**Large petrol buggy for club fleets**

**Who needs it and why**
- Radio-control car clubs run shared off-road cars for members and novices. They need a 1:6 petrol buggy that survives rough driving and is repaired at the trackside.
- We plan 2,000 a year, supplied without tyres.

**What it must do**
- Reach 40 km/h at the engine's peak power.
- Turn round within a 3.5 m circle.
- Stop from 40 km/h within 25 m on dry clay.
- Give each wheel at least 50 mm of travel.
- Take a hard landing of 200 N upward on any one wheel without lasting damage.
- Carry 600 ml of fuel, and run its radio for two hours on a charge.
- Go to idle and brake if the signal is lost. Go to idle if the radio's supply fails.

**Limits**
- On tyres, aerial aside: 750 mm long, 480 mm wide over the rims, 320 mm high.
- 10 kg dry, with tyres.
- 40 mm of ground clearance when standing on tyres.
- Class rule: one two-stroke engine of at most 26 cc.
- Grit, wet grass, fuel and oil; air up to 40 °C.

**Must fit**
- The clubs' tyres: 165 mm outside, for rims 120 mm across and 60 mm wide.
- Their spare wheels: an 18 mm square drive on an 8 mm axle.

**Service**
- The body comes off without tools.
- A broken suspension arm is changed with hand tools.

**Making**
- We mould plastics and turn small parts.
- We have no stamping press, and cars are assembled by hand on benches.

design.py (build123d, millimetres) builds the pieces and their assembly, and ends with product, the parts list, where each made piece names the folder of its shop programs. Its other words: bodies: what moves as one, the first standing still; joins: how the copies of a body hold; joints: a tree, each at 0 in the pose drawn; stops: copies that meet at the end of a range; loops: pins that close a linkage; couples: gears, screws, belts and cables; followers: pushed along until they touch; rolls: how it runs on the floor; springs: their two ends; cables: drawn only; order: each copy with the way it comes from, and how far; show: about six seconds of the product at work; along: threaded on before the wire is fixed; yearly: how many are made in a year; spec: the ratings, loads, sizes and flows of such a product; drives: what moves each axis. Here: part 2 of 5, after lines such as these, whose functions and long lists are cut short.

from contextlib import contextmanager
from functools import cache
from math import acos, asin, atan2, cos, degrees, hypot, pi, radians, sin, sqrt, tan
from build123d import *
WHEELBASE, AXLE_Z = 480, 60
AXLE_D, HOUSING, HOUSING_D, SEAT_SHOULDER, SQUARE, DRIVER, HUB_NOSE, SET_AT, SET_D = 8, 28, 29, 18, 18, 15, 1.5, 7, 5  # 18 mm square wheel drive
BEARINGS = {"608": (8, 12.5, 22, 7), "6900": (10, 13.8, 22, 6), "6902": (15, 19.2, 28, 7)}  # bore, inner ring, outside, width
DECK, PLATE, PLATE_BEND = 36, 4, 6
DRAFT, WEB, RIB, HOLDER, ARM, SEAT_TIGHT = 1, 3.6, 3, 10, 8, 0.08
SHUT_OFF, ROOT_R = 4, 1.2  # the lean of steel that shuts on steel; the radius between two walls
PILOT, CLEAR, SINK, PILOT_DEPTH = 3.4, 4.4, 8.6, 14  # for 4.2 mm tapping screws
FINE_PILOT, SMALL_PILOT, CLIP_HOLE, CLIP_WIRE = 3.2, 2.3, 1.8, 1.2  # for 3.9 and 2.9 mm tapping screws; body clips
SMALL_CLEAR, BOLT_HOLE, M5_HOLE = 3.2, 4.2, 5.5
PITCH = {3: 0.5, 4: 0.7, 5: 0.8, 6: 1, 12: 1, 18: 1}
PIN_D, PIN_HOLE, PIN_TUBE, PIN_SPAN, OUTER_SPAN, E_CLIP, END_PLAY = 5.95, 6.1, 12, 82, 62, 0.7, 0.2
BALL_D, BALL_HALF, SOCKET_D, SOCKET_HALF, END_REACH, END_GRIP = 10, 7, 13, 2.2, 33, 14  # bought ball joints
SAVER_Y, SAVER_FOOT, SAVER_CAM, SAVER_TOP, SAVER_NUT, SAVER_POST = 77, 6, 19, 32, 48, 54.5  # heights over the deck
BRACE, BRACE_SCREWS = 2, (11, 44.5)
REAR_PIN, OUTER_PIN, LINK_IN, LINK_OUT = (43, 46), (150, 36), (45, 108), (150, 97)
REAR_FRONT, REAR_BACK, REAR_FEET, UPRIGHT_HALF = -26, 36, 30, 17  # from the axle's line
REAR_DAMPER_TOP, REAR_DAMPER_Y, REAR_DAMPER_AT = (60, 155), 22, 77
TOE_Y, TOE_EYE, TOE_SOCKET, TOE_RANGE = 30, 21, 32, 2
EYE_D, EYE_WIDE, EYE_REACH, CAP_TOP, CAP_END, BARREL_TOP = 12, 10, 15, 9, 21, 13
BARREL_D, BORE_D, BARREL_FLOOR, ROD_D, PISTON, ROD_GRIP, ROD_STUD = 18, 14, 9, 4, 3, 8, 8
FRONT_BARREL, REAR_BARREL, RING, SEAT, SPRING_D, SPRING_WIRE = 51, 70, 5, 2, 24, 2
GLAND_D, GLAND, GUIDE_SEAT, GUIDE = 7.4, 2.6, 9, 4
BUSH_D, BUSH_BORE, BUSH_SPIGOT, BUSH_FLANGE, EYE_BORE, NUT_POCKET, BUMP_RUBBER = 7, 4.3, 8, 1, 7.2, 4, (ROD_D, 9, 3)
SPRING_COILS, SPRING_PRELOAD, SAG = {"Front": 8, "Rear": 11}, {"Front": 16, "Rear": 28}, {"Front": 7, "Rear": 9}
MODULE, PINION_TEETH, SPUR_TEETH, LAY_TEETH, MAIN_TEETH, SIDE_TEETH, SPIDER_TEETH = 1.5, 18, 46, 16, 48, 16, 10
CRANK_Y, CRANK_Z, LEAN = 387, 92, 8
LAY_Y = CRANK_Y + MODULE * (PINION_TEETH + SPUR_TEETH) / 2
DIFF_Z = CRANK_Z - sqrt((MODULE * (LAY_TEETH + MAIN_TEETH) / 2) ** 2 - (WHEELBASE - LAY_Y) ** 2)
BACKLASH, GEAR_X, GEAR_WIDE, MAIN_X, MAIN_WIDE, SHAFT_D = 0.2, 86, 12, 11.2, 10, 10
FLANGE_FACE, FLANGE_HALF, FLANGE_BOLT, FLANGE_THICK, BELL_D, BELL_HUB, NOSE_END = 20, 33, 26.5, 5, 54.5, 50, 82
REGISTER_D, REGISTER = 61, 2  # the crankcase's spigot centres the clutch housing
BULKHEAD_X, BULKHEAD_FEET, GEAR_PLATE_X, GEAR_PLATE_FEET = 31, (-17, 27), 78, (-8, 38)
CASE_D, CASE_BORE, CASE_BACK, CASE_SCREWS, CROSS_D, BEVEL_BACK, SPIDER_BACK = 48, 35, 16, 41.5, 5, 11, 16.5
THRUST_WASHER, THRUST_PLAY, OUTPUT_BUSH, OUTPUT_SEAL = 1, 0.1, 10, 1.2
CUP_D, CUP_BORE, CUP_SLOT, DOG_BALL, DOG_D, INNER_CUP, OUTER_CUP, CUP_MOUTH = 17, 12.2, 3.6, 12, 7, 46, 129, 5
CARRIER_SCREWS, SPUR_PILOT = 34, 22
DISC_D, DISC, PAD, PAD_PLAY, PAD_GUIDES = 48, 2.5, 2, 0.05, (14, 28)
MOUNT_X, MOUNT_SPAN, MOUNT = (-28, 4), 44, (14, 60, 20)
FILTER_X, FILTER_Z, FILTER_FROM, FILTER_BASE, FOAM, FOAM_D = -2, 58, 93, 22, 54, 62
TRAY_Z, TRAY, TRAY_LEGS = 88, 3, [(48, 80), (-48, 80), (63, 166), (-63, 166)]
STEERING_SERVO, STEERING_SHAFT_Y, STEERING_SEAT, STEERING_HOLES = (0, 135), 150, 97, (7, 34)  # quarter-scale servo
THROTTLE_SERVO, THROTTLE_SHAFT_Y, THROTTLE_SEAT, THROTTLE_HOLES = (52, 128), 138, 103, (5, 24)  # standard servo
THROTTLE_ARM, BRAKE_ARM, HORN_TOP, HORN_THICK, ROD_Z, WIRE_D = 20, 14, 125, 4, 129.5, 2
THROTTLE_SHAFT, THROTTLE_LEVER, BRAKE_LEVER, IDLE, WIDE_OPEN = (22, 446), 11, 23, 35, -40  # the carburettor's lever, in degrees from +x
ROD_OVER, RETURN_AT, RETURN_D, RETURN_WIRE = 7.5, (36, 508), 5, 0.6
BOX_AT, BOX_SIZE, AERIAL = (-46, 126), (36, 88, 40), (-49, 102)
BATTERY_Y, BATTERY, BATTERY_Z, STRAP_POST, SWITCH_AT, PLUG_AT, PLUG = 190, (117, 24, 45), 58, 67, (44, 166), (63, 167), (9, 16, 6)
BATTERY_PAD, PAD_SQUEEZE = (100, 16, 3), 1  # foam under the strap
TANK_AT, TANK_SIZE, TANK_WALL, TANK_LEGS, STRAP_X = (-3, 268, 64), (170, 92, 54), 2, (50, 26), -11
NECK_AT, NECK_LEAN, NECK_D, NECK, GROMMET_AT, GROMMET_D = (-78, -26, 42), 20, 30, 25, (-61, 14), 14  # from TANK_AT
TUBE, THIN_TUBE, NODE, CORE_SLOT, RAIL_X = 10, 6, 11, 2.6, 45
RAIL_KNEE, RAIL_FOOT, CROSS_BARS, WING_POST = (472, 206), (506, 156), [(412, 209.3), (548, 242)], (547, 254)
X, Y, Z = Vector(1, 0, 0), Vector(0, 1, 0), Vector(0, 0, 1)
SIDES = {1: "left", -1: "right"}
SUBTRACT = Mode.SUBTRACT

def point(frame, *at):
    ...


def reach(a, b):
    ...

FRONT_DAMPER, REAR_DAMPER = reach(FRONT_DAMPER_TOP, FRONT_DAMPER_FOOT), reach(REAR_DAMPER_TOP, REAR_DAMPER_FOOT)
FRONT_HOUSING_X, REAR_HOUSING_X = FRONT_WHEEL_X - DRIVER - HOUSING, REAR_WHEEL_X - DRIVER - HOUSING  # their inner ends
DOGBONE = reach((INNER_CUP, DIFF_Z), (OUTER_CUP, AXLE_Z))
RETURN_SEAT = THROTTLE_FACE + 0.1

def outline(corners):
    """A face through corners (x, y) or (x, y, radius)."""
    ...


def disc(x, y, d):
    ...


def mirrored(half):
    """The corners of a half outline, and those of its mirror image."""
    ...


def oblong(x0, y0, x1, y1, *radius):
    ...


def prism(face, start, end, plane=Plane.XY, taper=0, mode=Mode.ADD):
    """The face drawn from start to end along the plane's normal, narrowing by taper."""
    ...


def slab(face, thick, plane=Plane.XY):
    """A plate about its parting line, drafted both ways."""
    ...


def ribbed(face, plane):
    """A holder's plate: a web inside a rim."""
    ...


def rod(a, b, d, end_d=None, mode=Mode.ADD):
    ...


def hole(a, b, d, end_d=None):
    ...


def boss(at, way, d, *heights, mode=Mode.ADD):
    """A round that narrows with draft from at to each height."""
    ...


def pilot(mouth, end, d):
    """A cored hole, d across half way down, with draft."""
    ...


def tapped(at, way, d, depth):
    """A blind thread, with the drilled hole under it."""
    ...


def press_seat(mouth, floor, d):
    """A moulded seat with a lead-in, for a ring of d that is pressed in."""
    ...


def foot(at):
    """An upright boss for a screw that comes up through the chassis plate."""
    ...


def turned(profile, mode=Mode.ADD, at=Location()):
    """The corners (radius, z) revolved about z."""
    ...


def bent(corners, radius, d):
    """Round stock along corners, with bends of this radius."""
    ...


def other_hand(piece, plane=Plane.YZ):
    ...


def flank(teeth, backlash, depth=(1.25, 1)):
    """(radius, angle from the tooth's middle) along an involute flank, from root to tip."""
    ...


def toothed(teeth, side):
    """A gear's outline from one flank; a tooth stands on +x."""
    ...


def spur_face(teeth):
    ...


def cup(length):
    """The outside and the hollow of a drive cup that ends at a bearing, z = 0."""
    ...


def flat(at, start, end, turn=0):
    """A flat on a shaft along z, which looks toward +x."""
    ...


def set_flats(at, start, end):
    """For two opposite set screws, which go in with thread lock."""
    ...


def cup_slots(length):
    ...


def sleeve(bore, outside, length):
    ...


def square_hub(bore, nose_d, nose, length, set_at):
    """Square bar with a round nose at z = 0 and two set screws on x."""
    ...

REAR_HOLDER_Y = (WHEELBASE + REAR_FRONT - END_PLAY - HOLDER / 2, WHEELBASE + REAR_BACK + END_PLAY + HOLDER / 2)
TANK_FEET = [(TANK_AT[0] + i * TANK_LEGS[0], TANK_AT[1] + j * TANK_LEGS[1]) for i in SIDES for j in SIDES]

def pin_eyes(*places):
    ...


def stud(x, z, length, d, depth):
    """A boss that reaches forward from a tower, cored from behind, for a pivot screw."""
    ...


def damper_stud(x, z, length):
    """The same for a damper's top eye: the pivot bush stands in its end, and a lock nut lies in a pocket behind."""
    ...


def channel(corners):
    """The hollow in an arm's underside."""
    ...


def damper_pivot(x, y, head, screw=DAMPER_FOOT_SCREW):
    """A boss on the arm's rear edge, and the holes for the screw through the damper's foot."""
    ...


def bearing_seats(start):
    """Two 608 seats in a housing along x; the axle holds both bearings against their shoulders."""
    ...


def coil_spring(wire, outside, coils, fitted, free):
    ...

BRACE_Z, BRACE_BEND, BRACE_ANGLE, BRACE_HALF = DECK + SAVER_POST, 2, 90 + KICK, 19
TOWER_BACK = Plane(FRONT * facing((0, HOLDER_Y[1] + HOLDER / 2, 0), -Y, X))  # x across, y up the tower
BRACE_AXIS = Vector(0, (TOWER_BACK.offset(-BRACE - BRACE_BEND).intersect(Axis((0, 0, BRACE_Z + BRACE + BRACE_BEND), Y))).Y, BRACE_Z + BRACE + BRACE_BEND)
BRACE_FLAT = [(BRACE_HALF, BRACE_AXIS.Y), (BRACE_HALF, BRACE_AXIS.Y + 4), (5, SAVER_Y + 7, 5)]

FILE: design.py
BRACE_HOLES, BRACE_TAB_TOP = [(0, SAVER_Y, CLEAR), (0, 63, 4), (0, 49, 14)], BRACE_SCREWS[1] + 6


def make_saver_brace():
    """In the car's frame."""
    root = TOWER_BACK.to_local_coords(BRACE_AXIS).Y
    with BuildPart() as part:
        prism(Face(outline(mirrored(BRACE_FLAT)).outer_wire(), [disc(*h).outer_wire() for h in BRACE_HOLES]), BRACE_Z, BRACE_Z + BRACE)
        revolve(Plane((0, BRACE_AXIS.Y, BRACE_Z), X, Y) * oblong(-BRACE_HALF, -BRACE, BRACE_HALF, 0), Axis(BRACE_AXIS, -X), BRACE_ANGLE)
        tab = outline(mirrored([(BRACE_HALF, root), (BRACE_HALF, BRACE_TAB_TOP, 3)]))
        prism(Face(tab.outer_wire(), [disc(s * BRACE_SCREWS[0], BRACE_SCREWS[1], CLEAR).outer_wire() for s in SIDES]), 0, -BRACE, TOWER_BACK)
    return part.part


# Rear axle


def make_rear_holder():
    with BuildPart() as part:
        ribbed(outline(mirrored([(46, DECK), (51, 46, 6), (47, 54, 4), (25, 54, 3), (22, 45), (0, 45)])), Plane.XZ)
        for side in SIDES:
            foot((side * REAR_FEET, 0, DECK))
        pin_eyes(REAR_PIN)
    return part.part


RETURN_LUG = Vector(RETURN_AT[0], RETURN_AT[1] - REAR_HOLDER_Y[1], RETURN_SEAT)


def make_rear_tower():
    outer = [(46, DECK), (51, 46, 6), (44, 62, 10), (53, 108, 20), (53, 136, 10), (66.5, 152, 5), (63.5, 161, 5), (38, 162, 4), (36, 144, 8), (22, 130, 12)]
    arch = [(-23, DECK), (-23, 102, 16), (23, 102, 16), (23, DECK)]
    middle = REAR_HOLDER_Y[1] - WHEELBASE
    with BuildPart() as part:
        ribbed(outline([*mirrored(outer), *arch]), Plane.XZ)
        for side in SIDES:
            foot((side * REAR_FEET, 0, DECK))
            damper_stud(side * REAR_DAMPER_TOP[0], REAR_DAMPER_TOP[1], middle - REAR_DAMPER_Y - EYE_WIDE / 2 - END_PLAY)
            stud(side * LINK_IN[0], LINK_IN[1], middle - BALL_HALF, FINE_PILOT, 13)
            at = Vector(side * RAIL_X, 0, RAIL_FOOT[1])
            boss(at, Y, 10, HOLDER / 2, -HOLDER / 2)
            hole(at - Y * HOLDER, at + Y * HOLDER, CLEAR)
        pin_eyes(REAR_PIN)
        x, y, _ = RETURN_LUG
        prism(oblong(x - 3.5, RETURN_SEAT - 8, x + 3.5, RETURN_SEAT - y * tan(radians(DRAFT)), 1), 0, 4 - y, Plane.XZ, DRAFT)
        hole(RETURN_LUG - Z * 9, RETURN_LUG + Z, SMALL_PILOT)
        hole((x, HOLDER / 2, RETURN_SEAT - 4), (x, y + 3.5, RETURN_SEAT - 4), 3.6, 3.2)
        for side in SIDES:
            for way in (1, -1):
                hole(*((side * REAR_PIN[0], way * thick / 2, DECK + 3.5) for thick in (HOLDER, WEB)), 2.5, 2.3)
    return part.part


REAR_ARM, REAR_TUBE_END, TOE_THREAD, TOE_FLOOR, REAR_PIVOT_HEAD = reach(REAR_PIN, OUTER_PIN), -10, 13, 5, 42


def waisted(start, end):
    """A hinge pin's bore along y that widens from a short land to both ends, so that the arm can take TOE_RANGE of toe."""
    middle, half = (start + end) / 2, (end - start) / 2
    hole((0, start, 0), (0, end, 0), PIN_HOLE)
    for way in (1, -1):
        hole((0, middle + way * 1.5, 0), (0, middle + way * half, 0), PIN_HOLE, PIN_HOLE + 2 * (half - 1.5) * tan(radians(TOE_RANGE)))


def make_left_rear_arm():
    ear, fork = OUTER_SPAN / 2, UPRIGHT_HALF + END_PLAY
    corners = [(0, REAR_FRONT + 1), (14, REAR_FRONT + 1, 8), (38, -9, 14), (69, -9, 14), (93, 1 - ear, 8), (REAR_ARM, 1 - ear), (REAR_ARM, -fork - 1), (95, -fork - 1, 3), (95, fork + 1, 3), (REAR_ARM, fork + 1), (REAR_ARM, ear - 1), (94, ear - 1), (85, 37, 5), (TOE_SOCKET + 2, 35), (TOE_SOCKET + 2, 17, 6), (10, -11, 4), (0, -11)]
    hollow = [(7, -23), (13, -23), (37, -7), (70, -7), (94, -28), (101, -28), (101, -20.5), (93, -20.5), (93, 20.5), (101, 20.5), (101, 28), (93, 28), (84.5, 34.5), (81.5, 34.5), (81.5, 29.5), (87, 29.5), (87, 14.5), (81, 14.5), (81, 1),
              (73, 1), (73, 14.5), (61, 14.5), (61, -2), (30, -2), (45, 21), (62, 21), (62, 29.5), (72.5, 29.5), (72.5, 34), (50, 33.5), (50, 24), (36, 24), (36, 16), (11, -13), (7, -13)]
    slot = oblong(REAR_DAMPER_AT - 13, REAR_DAMPER_Y - EYE_WIDE / 2 - END_PLAY, REAR_DAMPER_AT + 7.5, REAR_DAMPER_Y + EYE_WIDE / 2 + END_PLAY, 1)
    relief = oblong(REAR_DAMPER_AT - 22, REAR_DAMPER_Y - 9, REAR_DAMPER_AT - 9, REAR_DAMPER_Y + 9, 3)  # for the spring's seat in droop
    with BuildPart() as part:
        slab(outline(corners), ARM)
        prism(relief, ARM / 2, ARM / 2 - RIB / 2, taper=DRAFT, mode=SUBTRACT)
        for window in (slot, outline([(34, 0, 2), (59, 0, 2), (59, 19, 3), (46, 19, 4)])):
            for way in (1, -1):
                prism(window, way * ARM / 2, 0, taper=DRAFT, mode=SUBTRACT)
        channel(hollow)
        rod((0, REAR_FRONT, 0), (0, REAR_TUBE_END, 0), PIN_TUBE)
        rod((TOE_SOCKET, TOE_Y, 0), (TOE_SOCKET + 17.5, TOE_Y, 0), 11.5)
        for side in SIDES:
            rod((REAR_ARM, side * fork, 0), (REAR_ARM, side * ear, 0), PIN_TUBE)
        damper_pivot(REAR_DAMPER_AT, REAR_DAMPER_Y, REAR_PIVOT_HEAD)
        waisted(REAR_FRONT, REAR_TUBE_END)
        hole((REAR_ARM, -ear, 0), (REAR_ARM, ear, 0), PIN_HOLE)
        tapped((TOE_SOCKET, TOE_Y, 0), X, 6, TOE_THREAD + 1)
    return part.part


def make_right_rear_arm():
    return other_hand(make_left_rear_arm())


def eye(bore, wide, shank_d, length):
    """An eye about y, with a shank along x."""
    rod((0, -wide / 2, 0), (0, wide / 2, 0), EYE_D)
    rod((2, 0, 0), (length, 0, 0), shank_d)
    hole((0, -wide, 0), (0, wide, 0), bore)


def make_toe_eye():
    with BuildPart() as part:
        eye(PIN_HOLE, 2 * (REAR_BACK - TOE_Y), 10.5, TOE_EYE)
        waisted(TOE_Y - REAR_BACK, REAR_BACK - TOE_Y)
        tapped((TOE_EYE, 0, 0), -X, 6, TOE_THREAD + 1)
    return part.part


UPRIGHT_X = REAR_HOUSING_X - OUTER_PIN[0]  # where the housing starts
FORK = 5


def make_upright():
    """About the point on the axle between its two pivots."""
    low, high = OUTER_PIN[1] - AXLE_Z, LINK_OUT[1] - AXLE_Z
    with BuildPart() as part:
        boss((0, 0, 0), X, HOUSING_D + 0.5, UPRIGHT_X, UPRIGHT_X + HOUSING)
        slab(outline(mirrored([(UPRIGHT_HALF - 1, low), (UPRIGHT_HALF - 1, 4, 8), (BALL_HALF + FORK - 0.5, 22), (BALL_HALF + FORK - 0.5, high), (BALL_HALF + 0.5, high), (BALL_HALF + 0.5, high - 10, 2)])), 5.6, Plane.YZ)
        rod((0, -UPRIGHT_HALF, low), (0, UPRIGHT_HALF, low), PIN_TUBE)
        for side in SIDES:
            rod((0, side * BALL_HALF, high), (0, side * (BALL_HALF + FORK), high), 10)
        bearing_seats(UPRIGHT_X)
        hole((0, -30, low), (0, 30, low), PIN_HOLE)
        hole((0, -30, high), (0, 30, high), BOLT_HOLE)
    return part.part


# Dampers, along z from the top eye toward the foot


def barrel(length):
    end, floor = BARREL_TOP + length, BARREL_TOP + length - BARREL_FLOOR
    outside = [(BARREL_D / 2 - 0.7, BARREL_TOP), (BARREL_D / 2, BARREL_TOP + 0.7), (BARREL_D / 2, end - 1), (BARREL_D / 2 - 1, end)]
    inside = [(ROD_D / 2 + 0.1, end), (ROD_D / 2 + 0.1, floor + GUIDE + GLAND), (GLAND_D / 2, floor + GUIDE + GLAND), (GLAND_D / 2, floor + GUIDE), (GUIDE_SEAT / 2, floor + GUIDE), (GUIDE_SEAT / 2, floor), (BORE_D / 2, floor), (BORE_D / 2, BARREL_TOP)]
    return outside + inside


BARREL_THREAD = 32


def make_front_barrel():
    with BuildPart() as part:
        turned(barrel(FRONT_BARREL))
    return part.part


def make_rear_barrel():
    with BuildPart() as part:
        turned(barrel(REAR_BARREL))
    return part.part


ROD_SHOULDER = {kind: BARREL_TOP + length - BARREL_FLOOR - SAG[kind] for kind, length in (("Front", FRONT_BARREL), ("Rear", REAR_BARREL))}
STUD_D, STUD_THREAD, PISTON_WASHER = 3, 6, 0.5


def damper_rod(length):
    """From its shoulder, against which a lock nut clamps the piston and a washer."""
    end, lead = round(length - EYE_REACH + ROD_GRIP - 1), 0.7 * PITCH[ROD_D]
    return [(0, -ROD_STUD), (STUD_D / 2 - 0.35, -ROD_STUD), (STUD_D / 2, 0.35 - ROD_STUD), (STUD_D / 2, 0), (ROD_D / 2, 0), (ROD_D / 2, end - lead), (ROD_D / 2 - lead, end), (0, end)]


FRONT_ROD, REAR_ROD = damper_rod(FRONT_DAMPER - ROD_SHOULDER["Front"]), damper_rod(REAR_DAMPER - ROD_SHOULDER["Rear"])


def make_front_damper_rod():
    with BuildPart() as part:
        turned(FRONT_ROD)
    return part.part


def make_rear_damper_rod():
    with BuildPart() as part:
        turned(REAR_ROD)
    return part.part


EYE_BUSH = (BUSH_BORE, BUSH_D, EYE_WIDE + 2 * END_PLAY)
PIVOT_END = -BUSH_SPIGOT - EYE_BUSH[2]
PIVOT_BUSH = [(BUSH_BORE / 2, PIVOT_END), (BUSH_D / 2 - 0.4, PIVOT_END), (BUSH_D / 2, PIVOT_END + 0.4), (BUSH_D / 2, 0), (5, 0), (5, BUSH_FLANGE), (BUSH_BORE / 2, BUSH_FLANGE)]


def make_eye_bush():
    """The foot's screw clamps it in the arm's slot, and the eye swings on it."""
    return sleeve(*EYE_BUSH)


def make_pivot_bush():
    """From under its flange. It carries the top eye into the tower's stud, and is bolted to the floor of its seat."""
    with BuildPart() as part:
        turned(PIVOT_BUSH)
    return part.part


PISTON_PROFILE, PISTON_PORTS = (STUD_D + 0.05, BORE_D - 0.1, PISTON), (4.6, 1.5)
GUIDE_BORE, GUIDE_R = ROD_D + 0.15, GUIDE_SEAT / 2 + 0.04  # the bore closes as the guide is pressed in
ROD_GUIDE = [(GUIDE_BORE / 2, 0), (GUIDE_R, 0), (GUIDE_R, GUIDE - 0.8), (GUIDE_R - 0.3, GUIDE), (GUIDE_BORE / 2, GUIDE)]


def make_piston():
    with BuildPart() as part:
        add(sleeve(*PISTON_PROFILE))
        for side in SIDES:
            hole((side * PISTON_PORTS[0], 0, 0), (side * PISTON_PORTS[0], 0, PISTON), PISTON_PORTS[1])
    return part.part


def make_rod_guide():
    with BuildPart() as part:
        turned(ROD_GUIDE)
    return part.part


CAP_FLOOR = BARREL_TOP - 3
VENT_Y, VENT_D = 4.5, 1.2  # lets out the air behind the diaphragm


def make_damper_cap():
    with BuildPart() as part:
        rod((0, -EYE_WIDE / 2, 0), (0, EYE_WIDE / 2, 0), EYE_D)
        prism(oblong(-5, -3, 5, 3), 0, CAP_TOP)
        turned([(0, CAP_TOP - 1.5), (9.5, CAP_TOP - 1.5), (11.5, CAP_TOP + 1), (11.5, CAP_END), (0, CAP_END)])
        hole((0, 0, CAP_END), (0, 0, BARREL_TOP - 1), BARREL_D)
        hole((0, 0, CAP_END), (0, 0, CAP_FLOOR), BARREL_D - 1)
        hole((0, VENT_Y, CAP_FLOOR), (0, VENT_Y, CAP_TOP - 2), VENT_D)
        hole((0, -EYE_WIDE, 0), (0, EYE_WIDE, 0), EYE_BORE)
    return part.part


RING_PROFILE = [(BARREL_D / 2, 0), (11.8, 0), (12.3, 0.5), (12.3, RING - 0.5), (11.8, RING), (BARREL_D / 2, RING)]


def make_preload_ring():
    with BuildPart() as part:
        turned(RING_PROFILE)
    return part.part


def make_damper_foot():
    """Its shank points along x; the spring's seat is moulded on it."""
    with BuildPart() as part:
        eye(EYE_BORE, EYE_WIDE, 9, EYE_REACH)
        turned([(0, EYE_REACH - SEAT - 1), (11.5, EYE_REACH - SEAT), (12.3, EYE_REACH - 1), (12.3, EYE_REACH), (9.8, EYE_REACH), (9.6, EYE_REACH + 1.5), (0, EYE_REACH + 1.5)], at=Rot(0, 90, 0))
        tapped((EYE_REACH + 1.5, 0, 0), -X, ROD_D, ROD_GRIP + 2.5)
    return part.part


SPRING_TOP = {"Front": 31, "Rear": 38}  # under the preload ring
FRONT_SPRING, REAR_SPRING = FRONT_DAMPER - EYE_REACH - SPRING_TOP["Front"], REAR_DAMPER - EYE_REACH - SPRING_TOP["Rear"]


def make_front_spring():
    return sleeve(SPRING_D - 2 * SPRING_WIRE, SPRING_D, FRONT_SPRING)


def make_rear_spring():
    return sleeve(SPRING_D - 2 * SPRING_WIRE, SPRING_D, REAR_SPRING)


# Clutch and gears. Their z is the car's x, unless a piece says otherwise.

HOUSING_ROOM, HOUSING_WALL = 47.5, 51  # where the bell's room and its end wall stop
INNER_SEAT, OUTER_SEAT = BELL_HUB + BEARINGS["6900"][3], NOSE_END - BEARINGS["6900"][3]
HOUSING_NOSE, HOUSING_MOUTH, REGISTER_END = 28, 30, FLANGE_FACE + REGISTER + 0.5

def make_clutch_housing():
    seat = BEARINGS["6900"][2] / 2
    with BuildPart() as part:
        prism(oblong(-FLANGE_HALF, -FLANGE_HALF, FLANGE_HALF, FLANGE_HALF, 6.5), FLANGE_FACE, FLANGE_FACE + FLANGE_THICK, taper=2)
        turned([(0, FLANGE_FACE + 1), (32.6, FLANGE_FACE + 1), (31.7, HOUSING_WALL, 4), (HOUSING_NOSE / 2 + 1, HOUSING_WALL, 2), (HOUSING_NOSE / 2, NOSE_END), (0, NOSE_END)])
        turned([(0, FLANGE_FACE), (REGISTER_D / 2, FLANGE_FACE), (REGISTER_D / 2, REGISTER_END), (HOUSING_MOUTH, REGISTER_END), (29.3, HOUSING_ROOM, 1.5), (seat, HOUSING_ROOM), (seat, INNER_SEAT), (9.6, INNER_SEAT), (9, OUTER_SEAT), (seat, OUTER_SEAT), (seat, NOSE_END), (0, NOSE_END)], SUBTRACT)
        for at in GridLocations(2 * FLANGE_BOLT, 2 * FLANGE_BOLT, 2, 2).local_locations:
            hole(at.position + Z * FLANGE_FACE, at.position + Z * (FLANGE_FACE + FLANGE_THICK), 5.5, 5.9)
    return part.part


BELL_RIM, BELL_FLOOR = 28, 43.5
BELL = [(BELL_D / 2, BELL_RIM), (28.7, BELL_RIM), (28.7, BELL_FLOOR + 1), (27.7, BELL_FLOOR + 2), (8, BELL_FLOOR + 2), (8, BELL_HUB - 1), (6.8, BELL_HUB - 1), (6.8, BELL_HUB), (SHAFT_D / 2 - 0.02, BELL_HUB), (SHAFT_D / 2 - 0.02, BELL_FLOOR), (BELL_D / 2, BELL_FLOOR)]
SHAFT_END, SHAFT_FLAT, END_THREAD = GEAR_X + GEAR_WIDE - 0.5, 3.5, 10


def shaft(start, end):
    return [(0, start), (SHAFT_D / 2 - 0.5, start), (SHAFT_D / 2, start + 0.5), (SHAFT_D / 2, end - 0.5), (SHAFT_D / 2 - 0.5, end), (0, end)]


BELL_SHAFT = shaft(BELL_FLOOR, SHAFT_END)
BELL_FLATS = [(SHAFT_FLAT, NOSE_END + 0.5, SHAFT_END, turn) for turn in (0, 180)]


def make_clutch_bell():
    with BuildPart() as part:
        turned(BELL)
    return part.part


BELL_SPACER = (SHAFT_D + 0.2, 13.5, OUTER_SEAT - INNER_SEAT)


def make_bell_spacer():
    return sleeve(*BELL_SPACER)


def make_bell_shaft():
    with BuildPart() as part:
        turned(BELL_SHAFT)
        for face in BELL_FLATS:
            flat(*face)
        tapped((0, 0, SHAFT_END), -Z, 4, END_THREAD)
    return part.part


# The hardened pinion carries the heat of the mesh off, and is wider than the nylon spur, so that it wears no step into it
PINION_OVER, PINION_BREAK, PINION_HUB_R, PINION_PILOT, PINION_PLAY = 0.5, 0.5, 6.8, 6.8, 0.03
PINION_R, PINION_START, PINION_END = MODULE * (PINION_TEETH + 2) / 2, GEAR_X - PINION_OVER, GEAR_X + GEAR_WIDE + PINION_OVER
PINION_BORE_R, PINION_FLAT = SHAFT_D / 2 + PINION_PLAY, SHAFT_FLAT + PINION_PLAY
PINION_HUB = [(PINION_HUB_R, NOSE_END), (PINION_HUB_R, PINION_START - PINION_BREAK), (PINION_HUB_R + PINION_BREAK, PINION_START)]  # bears on the inner ring only
PINION_RIM = [(PINION_R - PINION_BREAK, PINION_START), (PINION_R, PINION_START + PINION_BREAK), (PINION_R, PINION_END - PINION_BREAK), (PINION_R - PINION_BREAK, PINION_END)]
PINION_MOUTH = [(5.5, NOSE_END), (5.2, NOSE_END + 0.3), (5.2, NOSE_END + 1), (PINION_PILOT / 2, NOSE_END + 2.8)]  # clears the shoulders of the shaft's flats, and leads the flats in


def make_pinion():
    with BuildPart() as part:
        turned([*PINION_MOUTH[::-1], *PINION_HUB, *PINION_RIM, (PINION_PILOT / 2, PINION_END)])
        prism(spur_face(PINION_TEETH), NOSE_END, PINION_END, mode=Mode.INTERSECT)
        with BuildSketch(Plane.XY.offset(NOSE_END)):
            Circle(PINION_BORE_R)
            Rectangle(2 * PINION_FLAT, 2 * PINION_R, mode=Mode.INTERSECT)
        extrude(amount=PINION_END - NOSE_END, mode=SUBTRACT)
    return part.part


PINION_WASHER = (4.3, 14, 3.5)  # it bridges the pinion's bore, and gives the screw a length to stretch over


def make_pinion_washer():
    return sleeve(*PINION_WASHER)


SPUR_WEB = (GEAR_X + 6, GEAR_X + 10)
CARRIER = [(SHAFT_D / 2 + 0.01, NOSE_END + 1), (6.8, NOSE_END + 1), (6.8, NOSE_END + 2), (21.5, NOSE_END + 2), (22, NOSE_END + 2.5), (22, SPUR_WEB[0]), (SPUR_PILOT / 2, SPUR_WEB[0]), (SPUR_PILOT / 2, GEAR_X + GEAR_WIDE - 0.5), (SPUR_PILOT / 2 - 0.5, GEAR_X + GEAR_WIDE), (SHAFT_D / 2 + 0.01, GEAR_X + GEAR_WIDE)]
CARRIER_HOLES = [at.position for at in PolarLocations(CARRIER_SCREWS / 2, 4, 45).local_locations]
CARRIER_SET, SET_WELL = NOSE_END + 6, (14, 5.2)


def make_spur():
    with BuildPart() as part:
        prism(spur_face(SPUR_TEETH), GEAR_X, GEAR_X + GEAR_WIDE)
        hole((0, 0, GEAR_X), (0, 0, SPUR_WEB[0]), 58, 57.6)
        hole((0, 0, GEAR_X + GEAR_WIDE), (0, 0, SPUR_WEB[1]), 58, 57.6)
        hole((0, 0, GEAR_X), (0, 0, SPUR_WEB[1]), SPUR_PILOT + 0.1)
        for at in CARRIER_HOLES:
            hole(at + Z * GEAR_X, at + Z * SPUR_WEB[1], CLEAR)
    return part.part


def make_spur_carrier():
    with BuildPart() as part:
        turned(CARRIER)
        for at in CARRIER_HOLES:
            hole(at + Z * NOSE_END, at + Z * SPUR_WEB[0], 4)
        for side in SIDES:
            hole((0, 0, CARRIER_SET), (side * SET_WELL[0], 0, CARRIER_SET), SET_D)
            hole((side * SET_WELL[0], 0, CARRIER_SET), (side * 23, 0, CARRIER_SET), SET_WELL[1])
    return part.part


LAY_SEAT = BULKHEAD_X - HOLDER / 2  # where the layshaft's inner bearing starts
LAY_GEAR_SET, LAY_START, LAY_TEETH_AT = 6.5, 2, (MAIN_X - 0.5, MAIN_X + MAIN_WIDE + 0.5)
LAY_R = MODULE * (LAY_TEETH + 2) / 2
LAY_GEAR = [(SHAFT_D / 2 + 0.01, LAY_START), (9.5, LAY_START), (9.5, LAY_TEETH_AT[0]), (LAY_R, LAY_TEETH_AT[0]), (LAY_R, LAY_TEETH_AT[1]), (6.8, LAY_TEETH_AT[1]), (6.8, LAY_SEAT), (SHAFT_D / 2 + 0.01, LAY_SEAT)]
PLATE_FACE = GEAR_PLATE_X - HOLDER / 2
LAY_OUTER = GEAR_PLATE_X + HOLDER / 2 - BEARINGS["6900"][3]  # where its outer bearing starts
LAY_COLLAR, COLLAR_D, HUB_SET, JOURNAL_R = (LAY_SEAT + BEARINGS["6900"][3], 51), 12, 56, SHAFT_D / 2 - 0.005
BRAKE_HUB = (SHAFT_D + 0.05, 13.6, LAY_OUTER - PLATE_FACE + 0.5, LAY_OUTER - LAY_COLLAR[1], LAY_OUTER - HUB_SET)
# The journals slide in by hand. The inner bearing and the gear stop on one end of the collar; the brake hub, the outer bearing and the carrier on the other
LAY_END = GEAR_X + GEAR_WIDE
LAYSHAFT = [(0, LAY_START), (JOURNAL_R - 0.5, LAY_START), (JOURNAL_R, LAY_START + 0.5), (JOURNAL_R, LAY_COLLAR[0]), *((COLLAR_D / 2, z) for z in LAY_COLLAR), (JOURNAL_R, LAY_COLLAR[1]), (JOURNAL_R, LAY_END - 0.5), (JOURNAL_R - 0.5, LAY_END), (0, LAY_END)]
LAY_FLATS = [(4.4, z - 3.5, z + 3.5) for z in (LAY_GEAR_SET, HUB_SET, CARRIER_SET)]


def make_layshaft():
    with BuildPart() as part:
        turned(LAYSHAFT)
        for face in LAY_FLATS:
            set_flats(*face)
    return part.part


def make_layshaft_gear():
    with BuildPart() as part:
        turned([c for c in LAY_GEAR if c[0] < LAY_R])
        prism(spur_face(LAY_TEETH), *LAY_TEETH_AT)
        hole((0, 0, 0), (0, 0, LAY_SEAT), 2 * LAY_GEAR[0][0])
        hole((-LAY_R, 0, LAY_GEAR_SET), (LAY_R, 0, LAY_GEAR_SET), SET_D)
    return part.part


# Differential, filled with grease and closed with liquid gasket. Its gears thrust on steel washers and on the flanges of the outputs' bushes

DIFF_SEAT = BULKHEAD_X - HOLDER / 2  # where the case's bearings start
STUB_END, STUB_R, OUTPUT_BORE = DIFF_SEAT + BEARINGS["6902"][3], BEARINGS["6902"][0] / 2, OUTPUT_BUSH / 2
BUSH_FLOOR, SPIDER_SEAT = BEVEL_BACK + THRUST_PLAY + THRUST_WASHER, SPIDER_BACK + THRUST_PLAY + THRUST_WASHER
RECESS_R, SEAT_FLOOR, FLANGED_BUSH = 8, -6, 9.5
STUB = [(9.5, DIFF_SEAT), (STUB_R, DIFF_SEAT), (STUB_R, STUB_END - 0.5), (STUB_R - 0.5, STUB_END), (OUTPUT_BORE, STUB_END)]
MAIN_R, SPIGOT_END = MODULE * (MAIN_TEETH + 2) / 2, MAIN_X - 1.5
SPIGOT = [(RECESS_R, MAIN_X), (RECESS_R, SPIGOT_END), (CASE_BORE / 2 - 0.4, SPIGOT_END), (CASE_BORE / 2 - 0.03, SPIGOT_END + 0.4), (CASE_BORE / 2 - 0.03, MAIN_X)]  # centres the gear in the case
CASE = [*((r, -z) for r, z in STUB[::-1]), (9.5, -CASE_BACK), (CASE_D / 2 - 1, -CASE_BACK), (CASE_D / 2, 1 - CASE_BACK), (CASE_D / 2, MAIN_X), (CASE_BORE / 2, MAIN_X), (CASE_BORE / 2, -MAIN_X), (RECESS_R, -MAIN_X), (RECESS_R, -BUSH_FLOOR), (OUTPUT_BORE, -BUSH_FLOOR)]
MAIN_WEB = MAIN_X + 4
MAIN_RECESS = [(29.5, MAIN_X + MAIN_WIDE), (29.5, MAIN_WEB), (9.5, MAIN_WEB), (9.5, MAIN_X + MAIN_WIDE)]
CASE_HOLES, CASE_HOLE, CASE_THREAD = [at.position for at in PolarLocations(CASE_SCREWS / 2, 4, 45).local_locations], 3.2, 7.5
CASE_SLEEVE = (CASE_D - 0.08, CASE_D + 2.5, 12)
CROSS_SHAFT = [(0, -23.5), (CROSS_D / 2 - 0.4, -23.5), (CROSS_D / 2 - 0.02, -23.1), (CROSS_D / 2 - 0.02, 23.1), (CROSS_D / 2 - 0.4, 23.5), (0, 23.5)]


def spider_seats():
    """The pocket whose flat ends carry the spiders' washers."""
    return oblong(-SPIDER_SEAT, -7.5, SPIDER_SEAT, 7.5, 2.5)


def make_differential_case():
    with BuildPart() as part:
        turned(CASE)
        prism(spider_seats(), SEAT_FLOOR, MAIN_X, mode=SUBTRACT)
        hole((-CASE_D, 0, 0), (CASE_D, 0, 0), CROSS_D)
        for at in CASE_HOLES:
            tapped(at + Z * MAIN_X, -Z, 3, CASE_THREAD)
    return part.part


def make_main_gear():
    with BuildPart() as part:
        prism(spur_face(MAIN_TEETH), MAIN_X, MAIN_X + MAIN_WIDE)
        turned(MAIN_RECESS, SUBTRACT)
        turned(SPIGOT)
        turned([(OUTPUT_BORE, MAIN_X + 1), (9.5, MAIN_X + 1), *STUB])
        hole((0, 0, 0), (0, 0, STUB_END), 2 * OUTPUT_BORE)
        hole((0, 0, 0), (0, 0, BUSH_FLOOR), 2 * RECESS_R)
        for at in CASE_HOLES:
            hole(at + Z * MAIN_X, at + Z * DIFF_SEAT, CASE_HOLE)
    return part.part


def make_case_sleeve():
    return sleeve(*CASE_SLEEVE)


def make_cross_shaft():
    with BuildPart() as part:
        turned(CROSS_SHAFT)
    return part.part


def bevel_teeth(teeth, mate, front, back):
    """Straight teeth that run to the origin, between two heights on z."""
    cone, distance = atan2(teeth, mate), MODULE * hypot(teeth, mate) / 2
    virtual, side = teeth / cos(cone), []
    for r, a in flank(virtual, BACKLASH, (1.1, 0.85))[-5:]:
        side.append((tan(cone + atan2(r - MODULE * virtual / 2, distance)), a / cos(cone)))
    root = tan(cone - atan2(1.1 * MODULE, distance))
    side = [(root, side[0][1] * 1.12)] * (side[0][0] > root + 0.01) + side
    add(Solid.make_loft([Pos(0, 0, z) * toothed(teeth, [(r * z, a) for r, a in side]).outer_wire() for z in (front, back)], ruled=True))


SIDE_TEETH_AT, SPIDER_TEETH_AT, OUTPUT_END_D, OUTPUT_FLAT = (4.6, 7.6), (7.8, 12.2), 7.4, 2.8


def make_side_gear():
    with BuildPart() as part:
        bevel_teeth(SIDE_TEETH, SPIDER_TEETH, *SIDE_TEETH_AT)
        rod((0, 0, 0), (0, 0, SIDE_TEETH_AT[1]), 25, 25.4, Mode.INTERSECT)
        rod((0, 0, SIDE_TEETH_AT[1]), (0, 0, SIDE_TEETH_AT[1] + 1.5), 19.2, 18.6)
        rod((0, 0, SIDE_TEETH_AT[1]), (0, 0, BEVEL_BACK), 15, 14.8)
        with BuildSketch():
            Circle((OUTPUT_END_D + 0.15) / 2)
            Rectangle(2 * OUTPUT_FLAT + 0.1, 20, mode=Mode.INTERSECT)
        extrude(amount=BEVEL_BACK, mode=SUBTRACT)
    return part.part


def make_spider_gear():
    with BuildPart() as part:
        bevel_teeth(SPIDER_TEETH, SIDE_TEETH, *SPIDER_TEETH_AT)
        rod((0, 0, SPIDER_TEETH_AT[1]), (0, 0, SPIDER_BACK), 10, 9.8)
        hole((0, 0, 0), (0, 0, SPIDER_BACK), CROSS_D + 0.1)
    return part.part


OUTPUT_CUP = INNER_CUP + CUP_MOUTH + 2 - STUB_END - 0.1  # from the case's stub to the cup's mouth
OUTPUT_CLIP = STUB_END + 0.1 - SIDE_TEETH_AT[0]  # the side gear slides onto the flats, and an E-clip keeps the output in it
OUTPUT_REACH, OUTPUT_GROOVE = OUTPUT_CLIP + 1.9, (2.5, OUTPUT_CLIP, OUTPUT_CLIP + E_CLIP + 0.1)  # radius, from, to
# The end with the flats and the groove passes clear through the O-ring, which then rides up a greased lead-in of 17 degrees with tumbled edges (ISO 3601-2)
OUTPUT_STEP, SEAL_LEAD = STUB_END + 0.1 - BEVEL_BACK, 1
OUTPUT_SHANK = [(AXLE_D / 2, 0), (AXLE_D / 2, OUTPUT_STEP - SEAL_LEAD)]
OUTPUT_END = [(OUTPUT_END_D / 2, OUTPUT_STEP), (OUTPUT_END_D / 2, OUTPUT_REACH - 0.4), (OUTPUT_END_D / 2 - 0.4, OUTPUT_REACH)]
OUTPUT = [*cup(OUTPUT_CUP)[1], *cup(OUTPUT_CUP)[0], *OUTPUT_SHANK, *OUTPUT_END, (0, OUTPUT_REACH)]
OUTPUT_FLATS = [(OUTPUT_FLAT, OUTPUT_STEP, OUTPUT_REACH, turn) for turn in (0, 180)]


def make_output_cup():
    with BuildPart() as part:
        turned(OUTPUT)
        add(Pos(0, 0, OUTPUT_CLIP) * sleeve(2 * OUTPUT_GROOVE[0], AXLE_D, OUTPUT_GROOVE[2] - OUTPUT_CLIP), mode=SUBTRACT)
        cup_slots(OUTPUT_CUP)
        for face in OUTPUT_FLATS:
            flat(*face)
    return part.part


DOG_PIN, DOG_END = 2.97, 4.5  # a 3 mm pin is pressed in


def make_dogbone():
    """From the middle of one ball to the middle of the other."""
    with BuildPart() as part:
        rod((0, 0, 0), (0, 0, DOGBONE), DOG_D)
        with Locations((0, 0, 0), (0, 0, DOGBONE)):
            Sphere(DOG_BALL / 2, rotation=(0, 0, 90))
        rod((0, 0, -DOG_END), (0, 0, DOGBONE + DOG_END), 20, mode=Mode.INTERSECT)
        for z in (0, DOGBONE):
            hole((-DOG_BALL, 0, z), (DOG_BALL, 0, z), DOG_PIN)
    return part.part


def bearing_boss(at, name, outer_way):
    """A seat that opens toward outer_way on x."""
    _, _, outside, wide = BEARINGS[name]
    boss(at, X, outside + 6.5, HOLDER / 2, -HOLDER / 2)
    press_seat(Vector(at) + X * outer_way * HOLDER / 2, Vector(at) + X * outer_way * (HOLDER / 2 - wide), outside)
    hole(Vector(at) - X * HOLDER, Vector(at) + X * HOLDER, outside - 3.5)


def bulkhead(with_layshaft):
    """In YZ about its middle, y from the rear axle's line."""
    lay = (LAY_Y - WHEELBASE, CRANK_Z)
    front = [(-16, 102, 10), (lay[0] - 4, 106, 8), (lay[0] - 12, 92, 8), (lay[0] - 4, 78, 8), (-25, 62, 6)] if with_layshaft else [(-14, 96, 10), (-25, 76, 10)]
    with BuildPart() as part:
        ribbed(outline([(-25, DECK), (35, DECK), (35, 70, 10), (16, 96, 12), *front]), Plane.YZ)
        for y in BULKHEAD_FEET:
            foot((0, y, DECK))
        bearing_boss((0, 0, DIFF_Z), "6902", -1)
        if with_layshaft:
            bearing_boss((0, *lay), "6900", -1)
    return part.part


def make_left_bulkhead():
    return bulkhead(True)


def make_right_bulkhead():
    return other_hand(bulkhead(False))


# Brake

PAD_LOW, PAD_HIGH, GUIDE_D, GUIDE_BOSS, GUIDE_SUNK = 14.5, 34, 7, 11, 1.5  # over the layshaft
GUIDES = [(s * PAD_GUIDES[0], PAD_GUIDES[1]) for s in SIDES]
INSULATOR = DISC
PACK, PAD_SAG = INSULATOR + 3 * PAD + 2 * DISC + 4 * PAD_PLAY, 0.24  # the pads hang on their sleeves
# The cam is a blade. It rests at a reach of 3.6, clamps at 4.2 and can reach 7; the collars on the rod take up the wear
CAM_D, CAM_FLAT, CAM_STEM, CAM_TURN, CAM_FROM, CAM_TO, BRACKET_TOP = 14, 2, 6, -14, 15, 22, 44.9
CAM_REACH = 4  # from its axis to the first pad
CAM_X = PLATE_FACE - PACK - CAM_REACH
CAM_BITE = degrees(acos(2 * CAM_FLAT / CAM_D) - acos(2 * CAM_REACH / CAM_D)) + CAM_TURN  # its turn until it meets that pad
BRACKET_BACK, BRACKET_FRONT, BRACKET_HALF, CAM_BORE = 3, 2, 5.5, CAM_STEM + 0.15
GUIDE_SLEEVE = (BUSH_BORE, GUIDE_D, PLATE_FACE - CAM_X - BRACKET_FRONT + 2 * GUIDE_SUNK)


def engine_slots():
    """The housing's nose comes down through the wide one and the bell's shaft through the narrow one; then the engine slides into its pilot. Each with the x at which it ends."""
    return [(oblong(-half, CRANK_Z, half, CRANK_Z + 24), end) for half, end in ((HOUSING_NOSE / 2 + 0.6, 0), (SHAFT_D / 2 + 0.8, HOLDER / 2))]


def make_gear_plate():
    """In YZ about its middle, y from the crankshaft."""
    lay = LAY_Y - CRANK_Y
    with BuildPart() as part:
        ribbed(outline([(-16, DECK), (46, DECK), (46, 60, 10), (lay + 15, 78, 10), (lay + 15, 108), (lay + 21, 116, 5), (lay + 21, 127, 5), (lay - 21, 127, 5), (lay - 21, 108, 8), (-18, 110, 16), (-18, 70, 20)]), Plane.YZ)
        prism(oblong(lay - 17, CRANK_Z + PAD_LOW + 2, lay + 15, CRANK_Z + PAD_LOW + 5), 0, -HOLDER / 2, Plane.YZ, DRAFT)
        for y in GEAR_PLATE_FEET:
            foot((0, y, DECK))
        boss((0, 0, CRANK_Z), X, HOUSING_NOSE + 7.5, HOLDER / 2, -HOLDER / 2)
        hole((-HOLDER / 2, 0, CRANK_Z), (HOLDER / 2, 0, CRANK_Z), HOUSING_NOSE + 0.8, HOUSING_NOSE + 0.2)
        for slot, end in engine_slots():
            prism(slot, -HOLDER / 2, end, Plane.YZ, DRAFT, SUBTRACT)
        bearing_boss((0, lay, CRANK_Z), "6900", 1)
        for y, z in GUIDES:
            at = Vector(0, lay + y, CRANK_Z + z)
            boss(at, X, GUIDE_BOSS, HOLDER / 2, -HOLDER / 2)
            hole(at - X * HOLDER, at + X * HOLDER, PILOT)
            hole(at - X * HOLDER / 2, at + X * (GUIDE_SUNK - HOLDER / 2), GUIDE_D + 0.05)
    return part.part


def make_brake_hub():
    return square_hub(*BRAKE_HUB)


def disc_face():
    half = SQUARE / 2 + 0.2
    return Face(Wire.make_circle(DISC_D / 2), [oblong(-half, -half, half, half, 0.8).outer_wire()])


def pad_face():
    return Face(outline(mirrored([(12, PAD_LOW, 2), (20, 24, 4), (20, PAD_HIGH, 5)])).outer_wire(), [disc(*at, GUIDE_D + 0.5).outer_wire() for at in GUIDES])


def plate(face, thick):
    with BuildPart() as part:
        prism(face, 0, thick)
    return part.part


def make_brake_disc():
    return plate(disc_face(), DISC)


def make_brake_pad():
    return plate(pad_face(), PAD)


def make_pad_insulator():
    """It keeps the last pad's heat from the gear plate."""
    return plate(pad_face(), INSULATOR)


def make_guide_sleeve():
    return sleeve(*GUIDE_SLEEVE)


def make_brake_bracket():
    """About the cam's axis, z from the layshaft. It stands on the guide sleeves, 2 clear of the hot pads: beside them its bore is open."""
    column = lambda low: oblong(-BRACKET_HALF, low, BRACKET_HALF, BRACKET_TOP, 1)
    with BuildPart() as part:
        prism(oblong(-BRACKET_BACK, -PAD_GUIDES[0], BRACKET_FRONT, PAD_GUIDES[0]), CAM_TO + 2, PAD_HIGH - 2)
        for low, end in ((CAM_TO, -BRACKET_HALF), (CAM_TO, BRACKET_FRONT), (PAD_HIGH + 2, BRACKET_HALF)):
            prism(column(low), 0, end, Plane.YZ, DRAFT)
        for y, z in GUIDES:
            boss((0, y, z), X, GUIDE_BOSS, -BRACKET_BACK, BRACKET_FRONT)
            hole((-BRACKET_BACK, y, z), (BRACKET_FRONT, y, z), CLEAR)
            hole((BRACKET_FRONT - GUIDE_SUNK, y, z), (BRACKET_FRONT, y, z), GUIDE_D + 0.05)
        hole((0, 0, 0), (0, 0, BRACKET_TOP), CAM_BORE)
    return part.part


LEVER_Z, LEVER_SHEET, LEVER_FLAT = 137, 2, 2.05
LEVER_SEAT = LEVER_Z - CRANK_Z
BRAKE_CAM = [(0, CAM_FROM), (CAM_D / 2, CAM_FROM), (CAM_D / 2, CAM_TO - 0.1), (CAM_STEM / 2, CAM_TO - 0.1), (CAM_STEM / 2, LEVER_SEAT + 1.8), (2, LEVER_SEAT + 1.8), (2, LEVER_SEAT + 7.5), (1.5, LEVER_SEAT + 8), (0, LEVER_SEAT + 8)]
CAM_RELIEF = (1.5, LEVER_SEAT + 1.8, LEVER_SEAT + 3)  # radius, from, to
CAM_FLATS = [*((CAM_FLAT, CAM_FROM, CAM_TO + 0.2, turn) for turn in (0, 180)), *((LEVER_FLAT, LEVER_SEAT, LEVER_SEAT + 1.8, turn - CAM_TURN) for turn in (0, 180))]


def make_brake_cam():
    with BuildPart() as part:
        turned(BRAKE_CAM)
        add(Pos(0, 0, CAM_RELIEF[1]) * sleeve(2 * CAM_RELIEF[0], CAM_STEM, CAM_RELIEF[2] - CAM_RELIEF[1]), mode=SUBTRACT)
        for face in CAM_FLATS:
            flat(*face)
    return part.part


def lever_face():
    x, y = LEVER_FLAT + 0.05, CAM_STEM / 2 + 0.05
    return Face(outline([(-6, -6.5, 5), (BRAKE_LEVER + 3.5, -3.2, 3), (BRAKE_LEVER + 3.5, 3.2, 3), (-6, 6.5, 5)]).outer_wire(), [oblong(-x, -y, x, y, 0.5).outer_wire(), disc(BRAKE_LEVER, 0, WIRE_D + 0.2).outer_wire()])


def make_brake_lever():
    return plate(lever_face(), LEVER_SHEET)


# Each control rod slides in a swivel on the servo's horn. The throttle's is pulled open by a collar, and held on its idle stop by a spring
# while the horn runs on; the brake's floats between two springs, so that once the pack is closed its pull grows to 23 N: 1.8 N m at the layshaft.

ROD_HOOK, ROD_BEND, ROD_LEVEL, SWIVEL, COLLAR = 14.5, 3, 42, 7, 4
THROTTLE_PLACE = Pos(*THROTTLE_SHAFT, 0) * Rot(0, 0, IDLE)
THROTTLE_ENDS = Vector(THROTTLE_SERVO[0] - THROTTLE_ARM, THROTTLE_SHAFT_Y, ROD_Z), point(THROTTLE_PLACE, THROTTLE_LEVER, 0, ROD_Z)
BRAKE_ENDS = Vector(THROTTLE_SERVO[0] + BRAKE_ARM, THROTTLE_SHAFT_Y, ROD_Z), Vector(CAM_X + BRAKE_LEVER, LAY_Y, LEVER_Z + LEVER_SHEET + ROD_OVER)
THROTTLE_SPRING, BRAKE_SPRING = (0.5, 5, 22, 32, 46), (0.8, 6, 16, 26, 35)  # wire, outside, coils, fitted and free length
THROTTLE_NOSE, BRAKE_NOSE = SWIVEL / 2 + COLLAR + 2, SWIVEL / 2 + BRAKE_SPRING[3] + COLLAR + 2  # in front of the swivel


def rod_corners(a, b, nose):
    length, rise = hypot(b.X - a.X, b.Y - a.Y), b.Z - a.Z
    return [(-nose, 0, 0), *[(ROD_LEVEL, 0, 0)] * (rise > 0), (length, 0, rise), (length, 0, rise - ROD_HOOK)]


def control_rod(a, b, nose):
    with BuildPart() as part:
        bent(rod_corners(a, b, nose), ROD_BEND, WIRE_D)
    return part.part


def make_throttle_rod():
    return control_rod(*THROTTLE_ENDS, THROTTLE_NOSE)


def make_brake_rod():
    return control_rod(*BRAKE_ENDS, BRAKE_NOSE)


def make_throttle_spring():
    return coil_spring(*THROTTLE_SPRING)


def make_brake_spring():
    return coil_spring(*BRAKE_SPRING)


def make_engine_mount():
    wide, length, high = MOUNT
    with BuildPart() as part:
        prism(oblong(-wide / 2, -length / 2, wide / 2, length / 2), 0, high)
        for side in SIDES:
            hole((0, side * MOUNT_SPAN / 2, 0), (0, side * MOUNT_SPAN / 2, high), M5_HOLE)
    return part.part


# Air filter, along z from the carburettor

FILTER_BOLTS, FILTER_FLOOR, FILTER_MOUTH, POST_D, POST_FOOT, FILTER_POST = 15.5, 2.5, 17, 9.6, 8, FILTER_BASE + FOAM - 3


def make_filter_base():
    """The foam stands on two rings; two webs carry the post over the mouth."""
    seat, mouth = FILTER_BASE - 1.5, FILTER_MOUTH / 2
    with BuildPart() as part:
        turned([(mouth, 0), (30, 0, 3), (31, FILTER_BASE - 4, ROOT_R), (35, FILTER_BASE - 4, 2), (35.2, FILTER_BASE + 3), (33, FILTER_BASE + 3), (32.8, seat, ROOT_R), (28.6, seat), (27.8, FILTER_FLOOR, ROOT_R), (23.2, FILTER_FLOOR, ROOT_R), (22.9, seat), (21.3, seat), (21, FILTER_FLOOR, ROOT_R), (mouth, FILTER_FLOOR)])
        prism(outline(mirrored([(13, 0), (13, FILTER_FLOOR), (3.5, POST_FOOT + 9)])), -1.5, 1.5, Plane.YZ)
        rod((0, 0, POST_FOOT), (0, 0, FILTER_POST), POST_D, 8.4)
        hole((0, 0, 0), (0, 0, FILTER_POST - 16), 5.2, 4.2)
        pilot((0, 0, FILTER_POST), (0, 0, FILTER_POST - PILOT_DEPTH), PILOT)
        for side in SIDES:
            hole((side * FILTER_BOLTS, 0, 0), (side * FILTER_BOLTS, 0, 3), 5.5)
    return part.part


def make_filter_cap():
    """From the post's end."""
    with BuildPart() as part:
        turned([(CLEAR / 2, 0), (7, 0), (7.2, 3), (31.6, 3), (31.7, -2), (33.7, -2), (33.5, 5.5, 2), (4.8, 5.5), (4.6, 2), (CLEAR / 2, 2)])
    return part.part


# Tank, about the middle of its underside

NECK_PLACE = Pos(NECK_AT) * Rot(0, -NECK_LEAN, 0)


CAP_DEPTH, CAP_BORE, NECK_LEAD, THREAD_END, THREAD_TIP, CAP_RELIEF = 12, NECK_D + 0.5, 4, -3.2, 1.2, (-4.6, -1.6)
CAP_SEAL, SEAL_ROOM, VALVE_D = 1, 0.8, 3  # a flat rubber ring, squeezed on the mouth, and a valve that lets air in
SADDLE_X, SADDLE, SADDLE_R = 15, 3, 45  # a shallow valley over the tank's top
TANK_DENTS = [((-28, -52, 62), 22), ((38, -52, 62), 22), ((0, 108, 118), 104)]  # two in its front edge, and a wide one under the silencer
TANK_RIDGE, RIDGE_R = 1.5, 14  # a ridge on the base lies in a groove across the tank's floor


def coil(root, crest, tip, turns):
    """Of the filler's right-hand thread with 60 degree flanks, from +x upward."""
    base = tip / 2 + (crest - root) * tan(radians(30))
    section = Plane.XZ * outline([(root, -base), (crest, -tip / 2), (crest, tip / 2), (root, base)])
    return Solid.sweep(section, Edge.make_helix(NECK_LEAD, turns * NECK_LEAD, root), is_frenet=True)


@cache
def tank_form(wall):
    length, wide, high = (v / 2 - wall for v in TANK_SIZE)
    with BuildPart() as part:
        prism(outline([(-length, -wide, 20 - wall), (length, -wide, 30 - wall), (length, wide, 16 - wall), (-length, wide, 16 - wall)]), wall, TANK_SIZE[2] - wall)
        fillet(part.edges().filter_by(lambda e: abs(abs(e.center().Z - TANK_SIZE[2] / 2) - high) < 0.01), 10 - wall)
        for at, r in TANK_DENTS:
            with Locations(at):
                Sphere(r + wall, rotation=(0, 0, 90 if at[1] > 0 else -90), mode=SUBTRACT)
            fillet(part.edges(Select.NEW), 5 - wall)
        hole(*((SADDLE_X, side * TANK_SIZE[1], TANK_SIZE[2] + SADDLE_R - SADDLE) for side in SIDES), 2 * (SADDLE_R + wall))
        rod((STRAP_X, -TANK_SIZE[1], TANK_RIDGE - RIDGE_R), (STRAP_X, TANK_SIZE[1], TANK_RIDGE - RIDGE_R), 2 * (RIDGE_R + wall), mode=SUBTRACT)
        rod(point(NECK_PLACE, 0, 0, wall - 30), point(NECK_PLACE, 0, 0, NECK + wall), NECK_D - 2 * wall)
        if wall:
            fillet([edge for edge in part.edges(Select.NEW) if edge.center().Z > NECK_AT[2] and edge.geom_type != GeomType.LINE], wall)
        else:
            add([NECK_PLACE * Pos(0, 0, NECK + THREAD_END - turns * NECK_LEAD) * Rot(0, 0, -360 * turns) * coil(NECK_D / 2 - 0.3, NECK_D / 2 + 1, 1, 0.5) for turns in (1.5, 1, 0.5)])
    return part.part


def make_tank():
    with BuildPart() as part:
        add(tank_form(0))
        add(tank_form(TANK_WALL), mode=SUBTRACT)
        hole((*GROMMET_AT, TANK_SIZE[2] - 5), (*GROMMET_AT, TANK_SIZE[2] + 1), GROMMET_D)
    return part.part

def cap_blank():
    """From the neck's mouth."""
    with BuildPart() as part:
        turned([(0, SEAL_ROOM), (CAP_BORE / 2, SEAL_ROOM), (CAP_BORE / 2 + 0.12, -CAP_DEPTH), (18.6, -CAP_DEPTH), (18.2, 3, 1.5), (0, 3)])
        for at in PolarLocations(18.2, 12).local_locations:
            boss(at.position - Z * CAP_DEPTH, Z, 3.6, CAP_DEPTH + 1.5)
        hole((0, 0, 0), (0, 0, 3), VALVE_D)
    return part.part


def make_tank_cap():
    turn = coil(NECK_D / 2, CAP_BORE / 2 + 1, THREAD_TIP, 1)
    with BuildPart() as part:
        add(cap_blank())
        rod(Z * CAP_RELIEF[0], Z * CAP_RELIEF[1], CAP_BORE + 2.2, mode=SUBTRACT)
        for turns in (1, 2, 3):
            add(Pos(0, 0, THREAD_END - turns * NECK_LEAD) * turn, mode=SUBTRACT)
    return part.part


STRAP_Y, STRAP_WIDE, STRAP_THICK = TANK_SIZE[1] / 2 + 8, 11, 3


def make_tank_base():
    low = DECK - TANK_AT[2]
    with BuildPart() as part:
        prism(oblong(-66, -TANK_SIZE[1] / 2 + 6, 66, TANK_SIZE[1] / 2 - 6, 10), 0, -3, taper=DRAFT)
        prism(oblong(STRAP_X - 7, -STRAP_Y - 6, STRAP_X + 7, STRAP_Y + 6, 4), 0, -3, taper=DRAFT)
        for x0, x1 in ((-40, STRAP_X - 9), (STRAP_X + 9, 40)):
            prism(oblong(x0, -28, x1, 28, 5), 0, -3, taper=DRAFT, mode=SUBTRACT)
        half = sqrt(RIDGE_R ** 2 - (RIDGE_R - TANK_RIDGE) ** 2) - 0.1
        ridge = Face(Wire([Edge.make_three_point_arc((-half, 0), (0, TANK_RIDGE - 0.05), (half, 0)), Edge.make_line((half, 0), (-half, 0))]))
        prism(ridge, 12 - TANK_SIZE[1] / 2, TANK_SIZE[1] / 2 - 12, Plane((STRAP_X, 0, 0), X, -Y))
        for x, y in TANK_FEET:
            at = Vector(x - TANK_AT[0], y - TANK_AT[1], 0)
            boss(at, Z, 10, low)
            pilot(at + Z * low, at + Z * (low + PILOT_DEPTH), PILOT)
            hole(at, at + Z * (low + PILOT_DEPTH + 2), 5.5, 5)
        for side in SIDES:
            boss((STRAP_X, side * STRAP_Y, 0), Z, 9, -13)
            pilot((STRAP_X, side * STRAP_Y, 0), (STRAP_X, side * STRAP_Y, -13), PILOT)
    return part.part


def make_tank_strap():
    """In YZ about its middle."""
    wide, high, t = TANK_SIZE[1] / 2, TANK_SIZE[2], STRAP_THICK
    half = [(wide, high, 10), (wide, 0), (STRAP_Y + 6, 0), (STRAP_Y + 6, t), (wide + t, t), (wide + t, high + t, 10 + t)]
    with BuildPart() as part:
        slab(outline([*half, *((-c[0], *c[1:]) for c in half[::-1])]), STRAP_WIDE, Plane.YZ)
        for side in SIDES:
            hole((0, side * STRAP_Y, 0), (0, side * STRAP_Y, t), CLEAR)
    return part.part


# Radio tray, in the car's frame

STEERING_SCREWS = [(STEERING_SERVO[0] + i * STEERING_HOLES[0], STEERING_SERVO[1] + j * STEERING_HOLES[1]) for i in SIDES for j in SIDES]
THROTTLE_SCREWS = [(THROTTLE_SERVO[0] + i * THROTTLE_HOLES[0], THROTTLE_SERVO[1] + j * THROTTLE_HOLES[1]) for i in SIDES for j in SIDES]
BOX_FEET = [(BOX_AT[0], BOX_AT[1] + s * (BOX_SIZE[1] / 2 - 7)) for s in SIDES]
STRAP_Z, STRAP_HIGH = BATTERY_Z + BATTERY[2] + BATTERY_PAD[2] - PAD_SQUEEZE, 4
# The leads cross the tray on top, under two hooks and clear of the steering
LEAD_HOLES, HOOK_X, HOOK_Y, HOOK_WIDE, HOOK_HIGH, LEAD_NOTCH = [(-46, 152.5, 12), (27, 169, 8), (29, 132, 10)], 18.5, (171.5, 175.2), 5, 6.5, (149, 158, 7)
HOOK_CORE = ROOT_R + TRAY + HOOK_HIGH
HOOK_LEAN = HOOK_CORE * tan(radians(SHUT_OFF))
STRAP_CLIP = STRAP_Z + STRAP_HIGH + 0.7
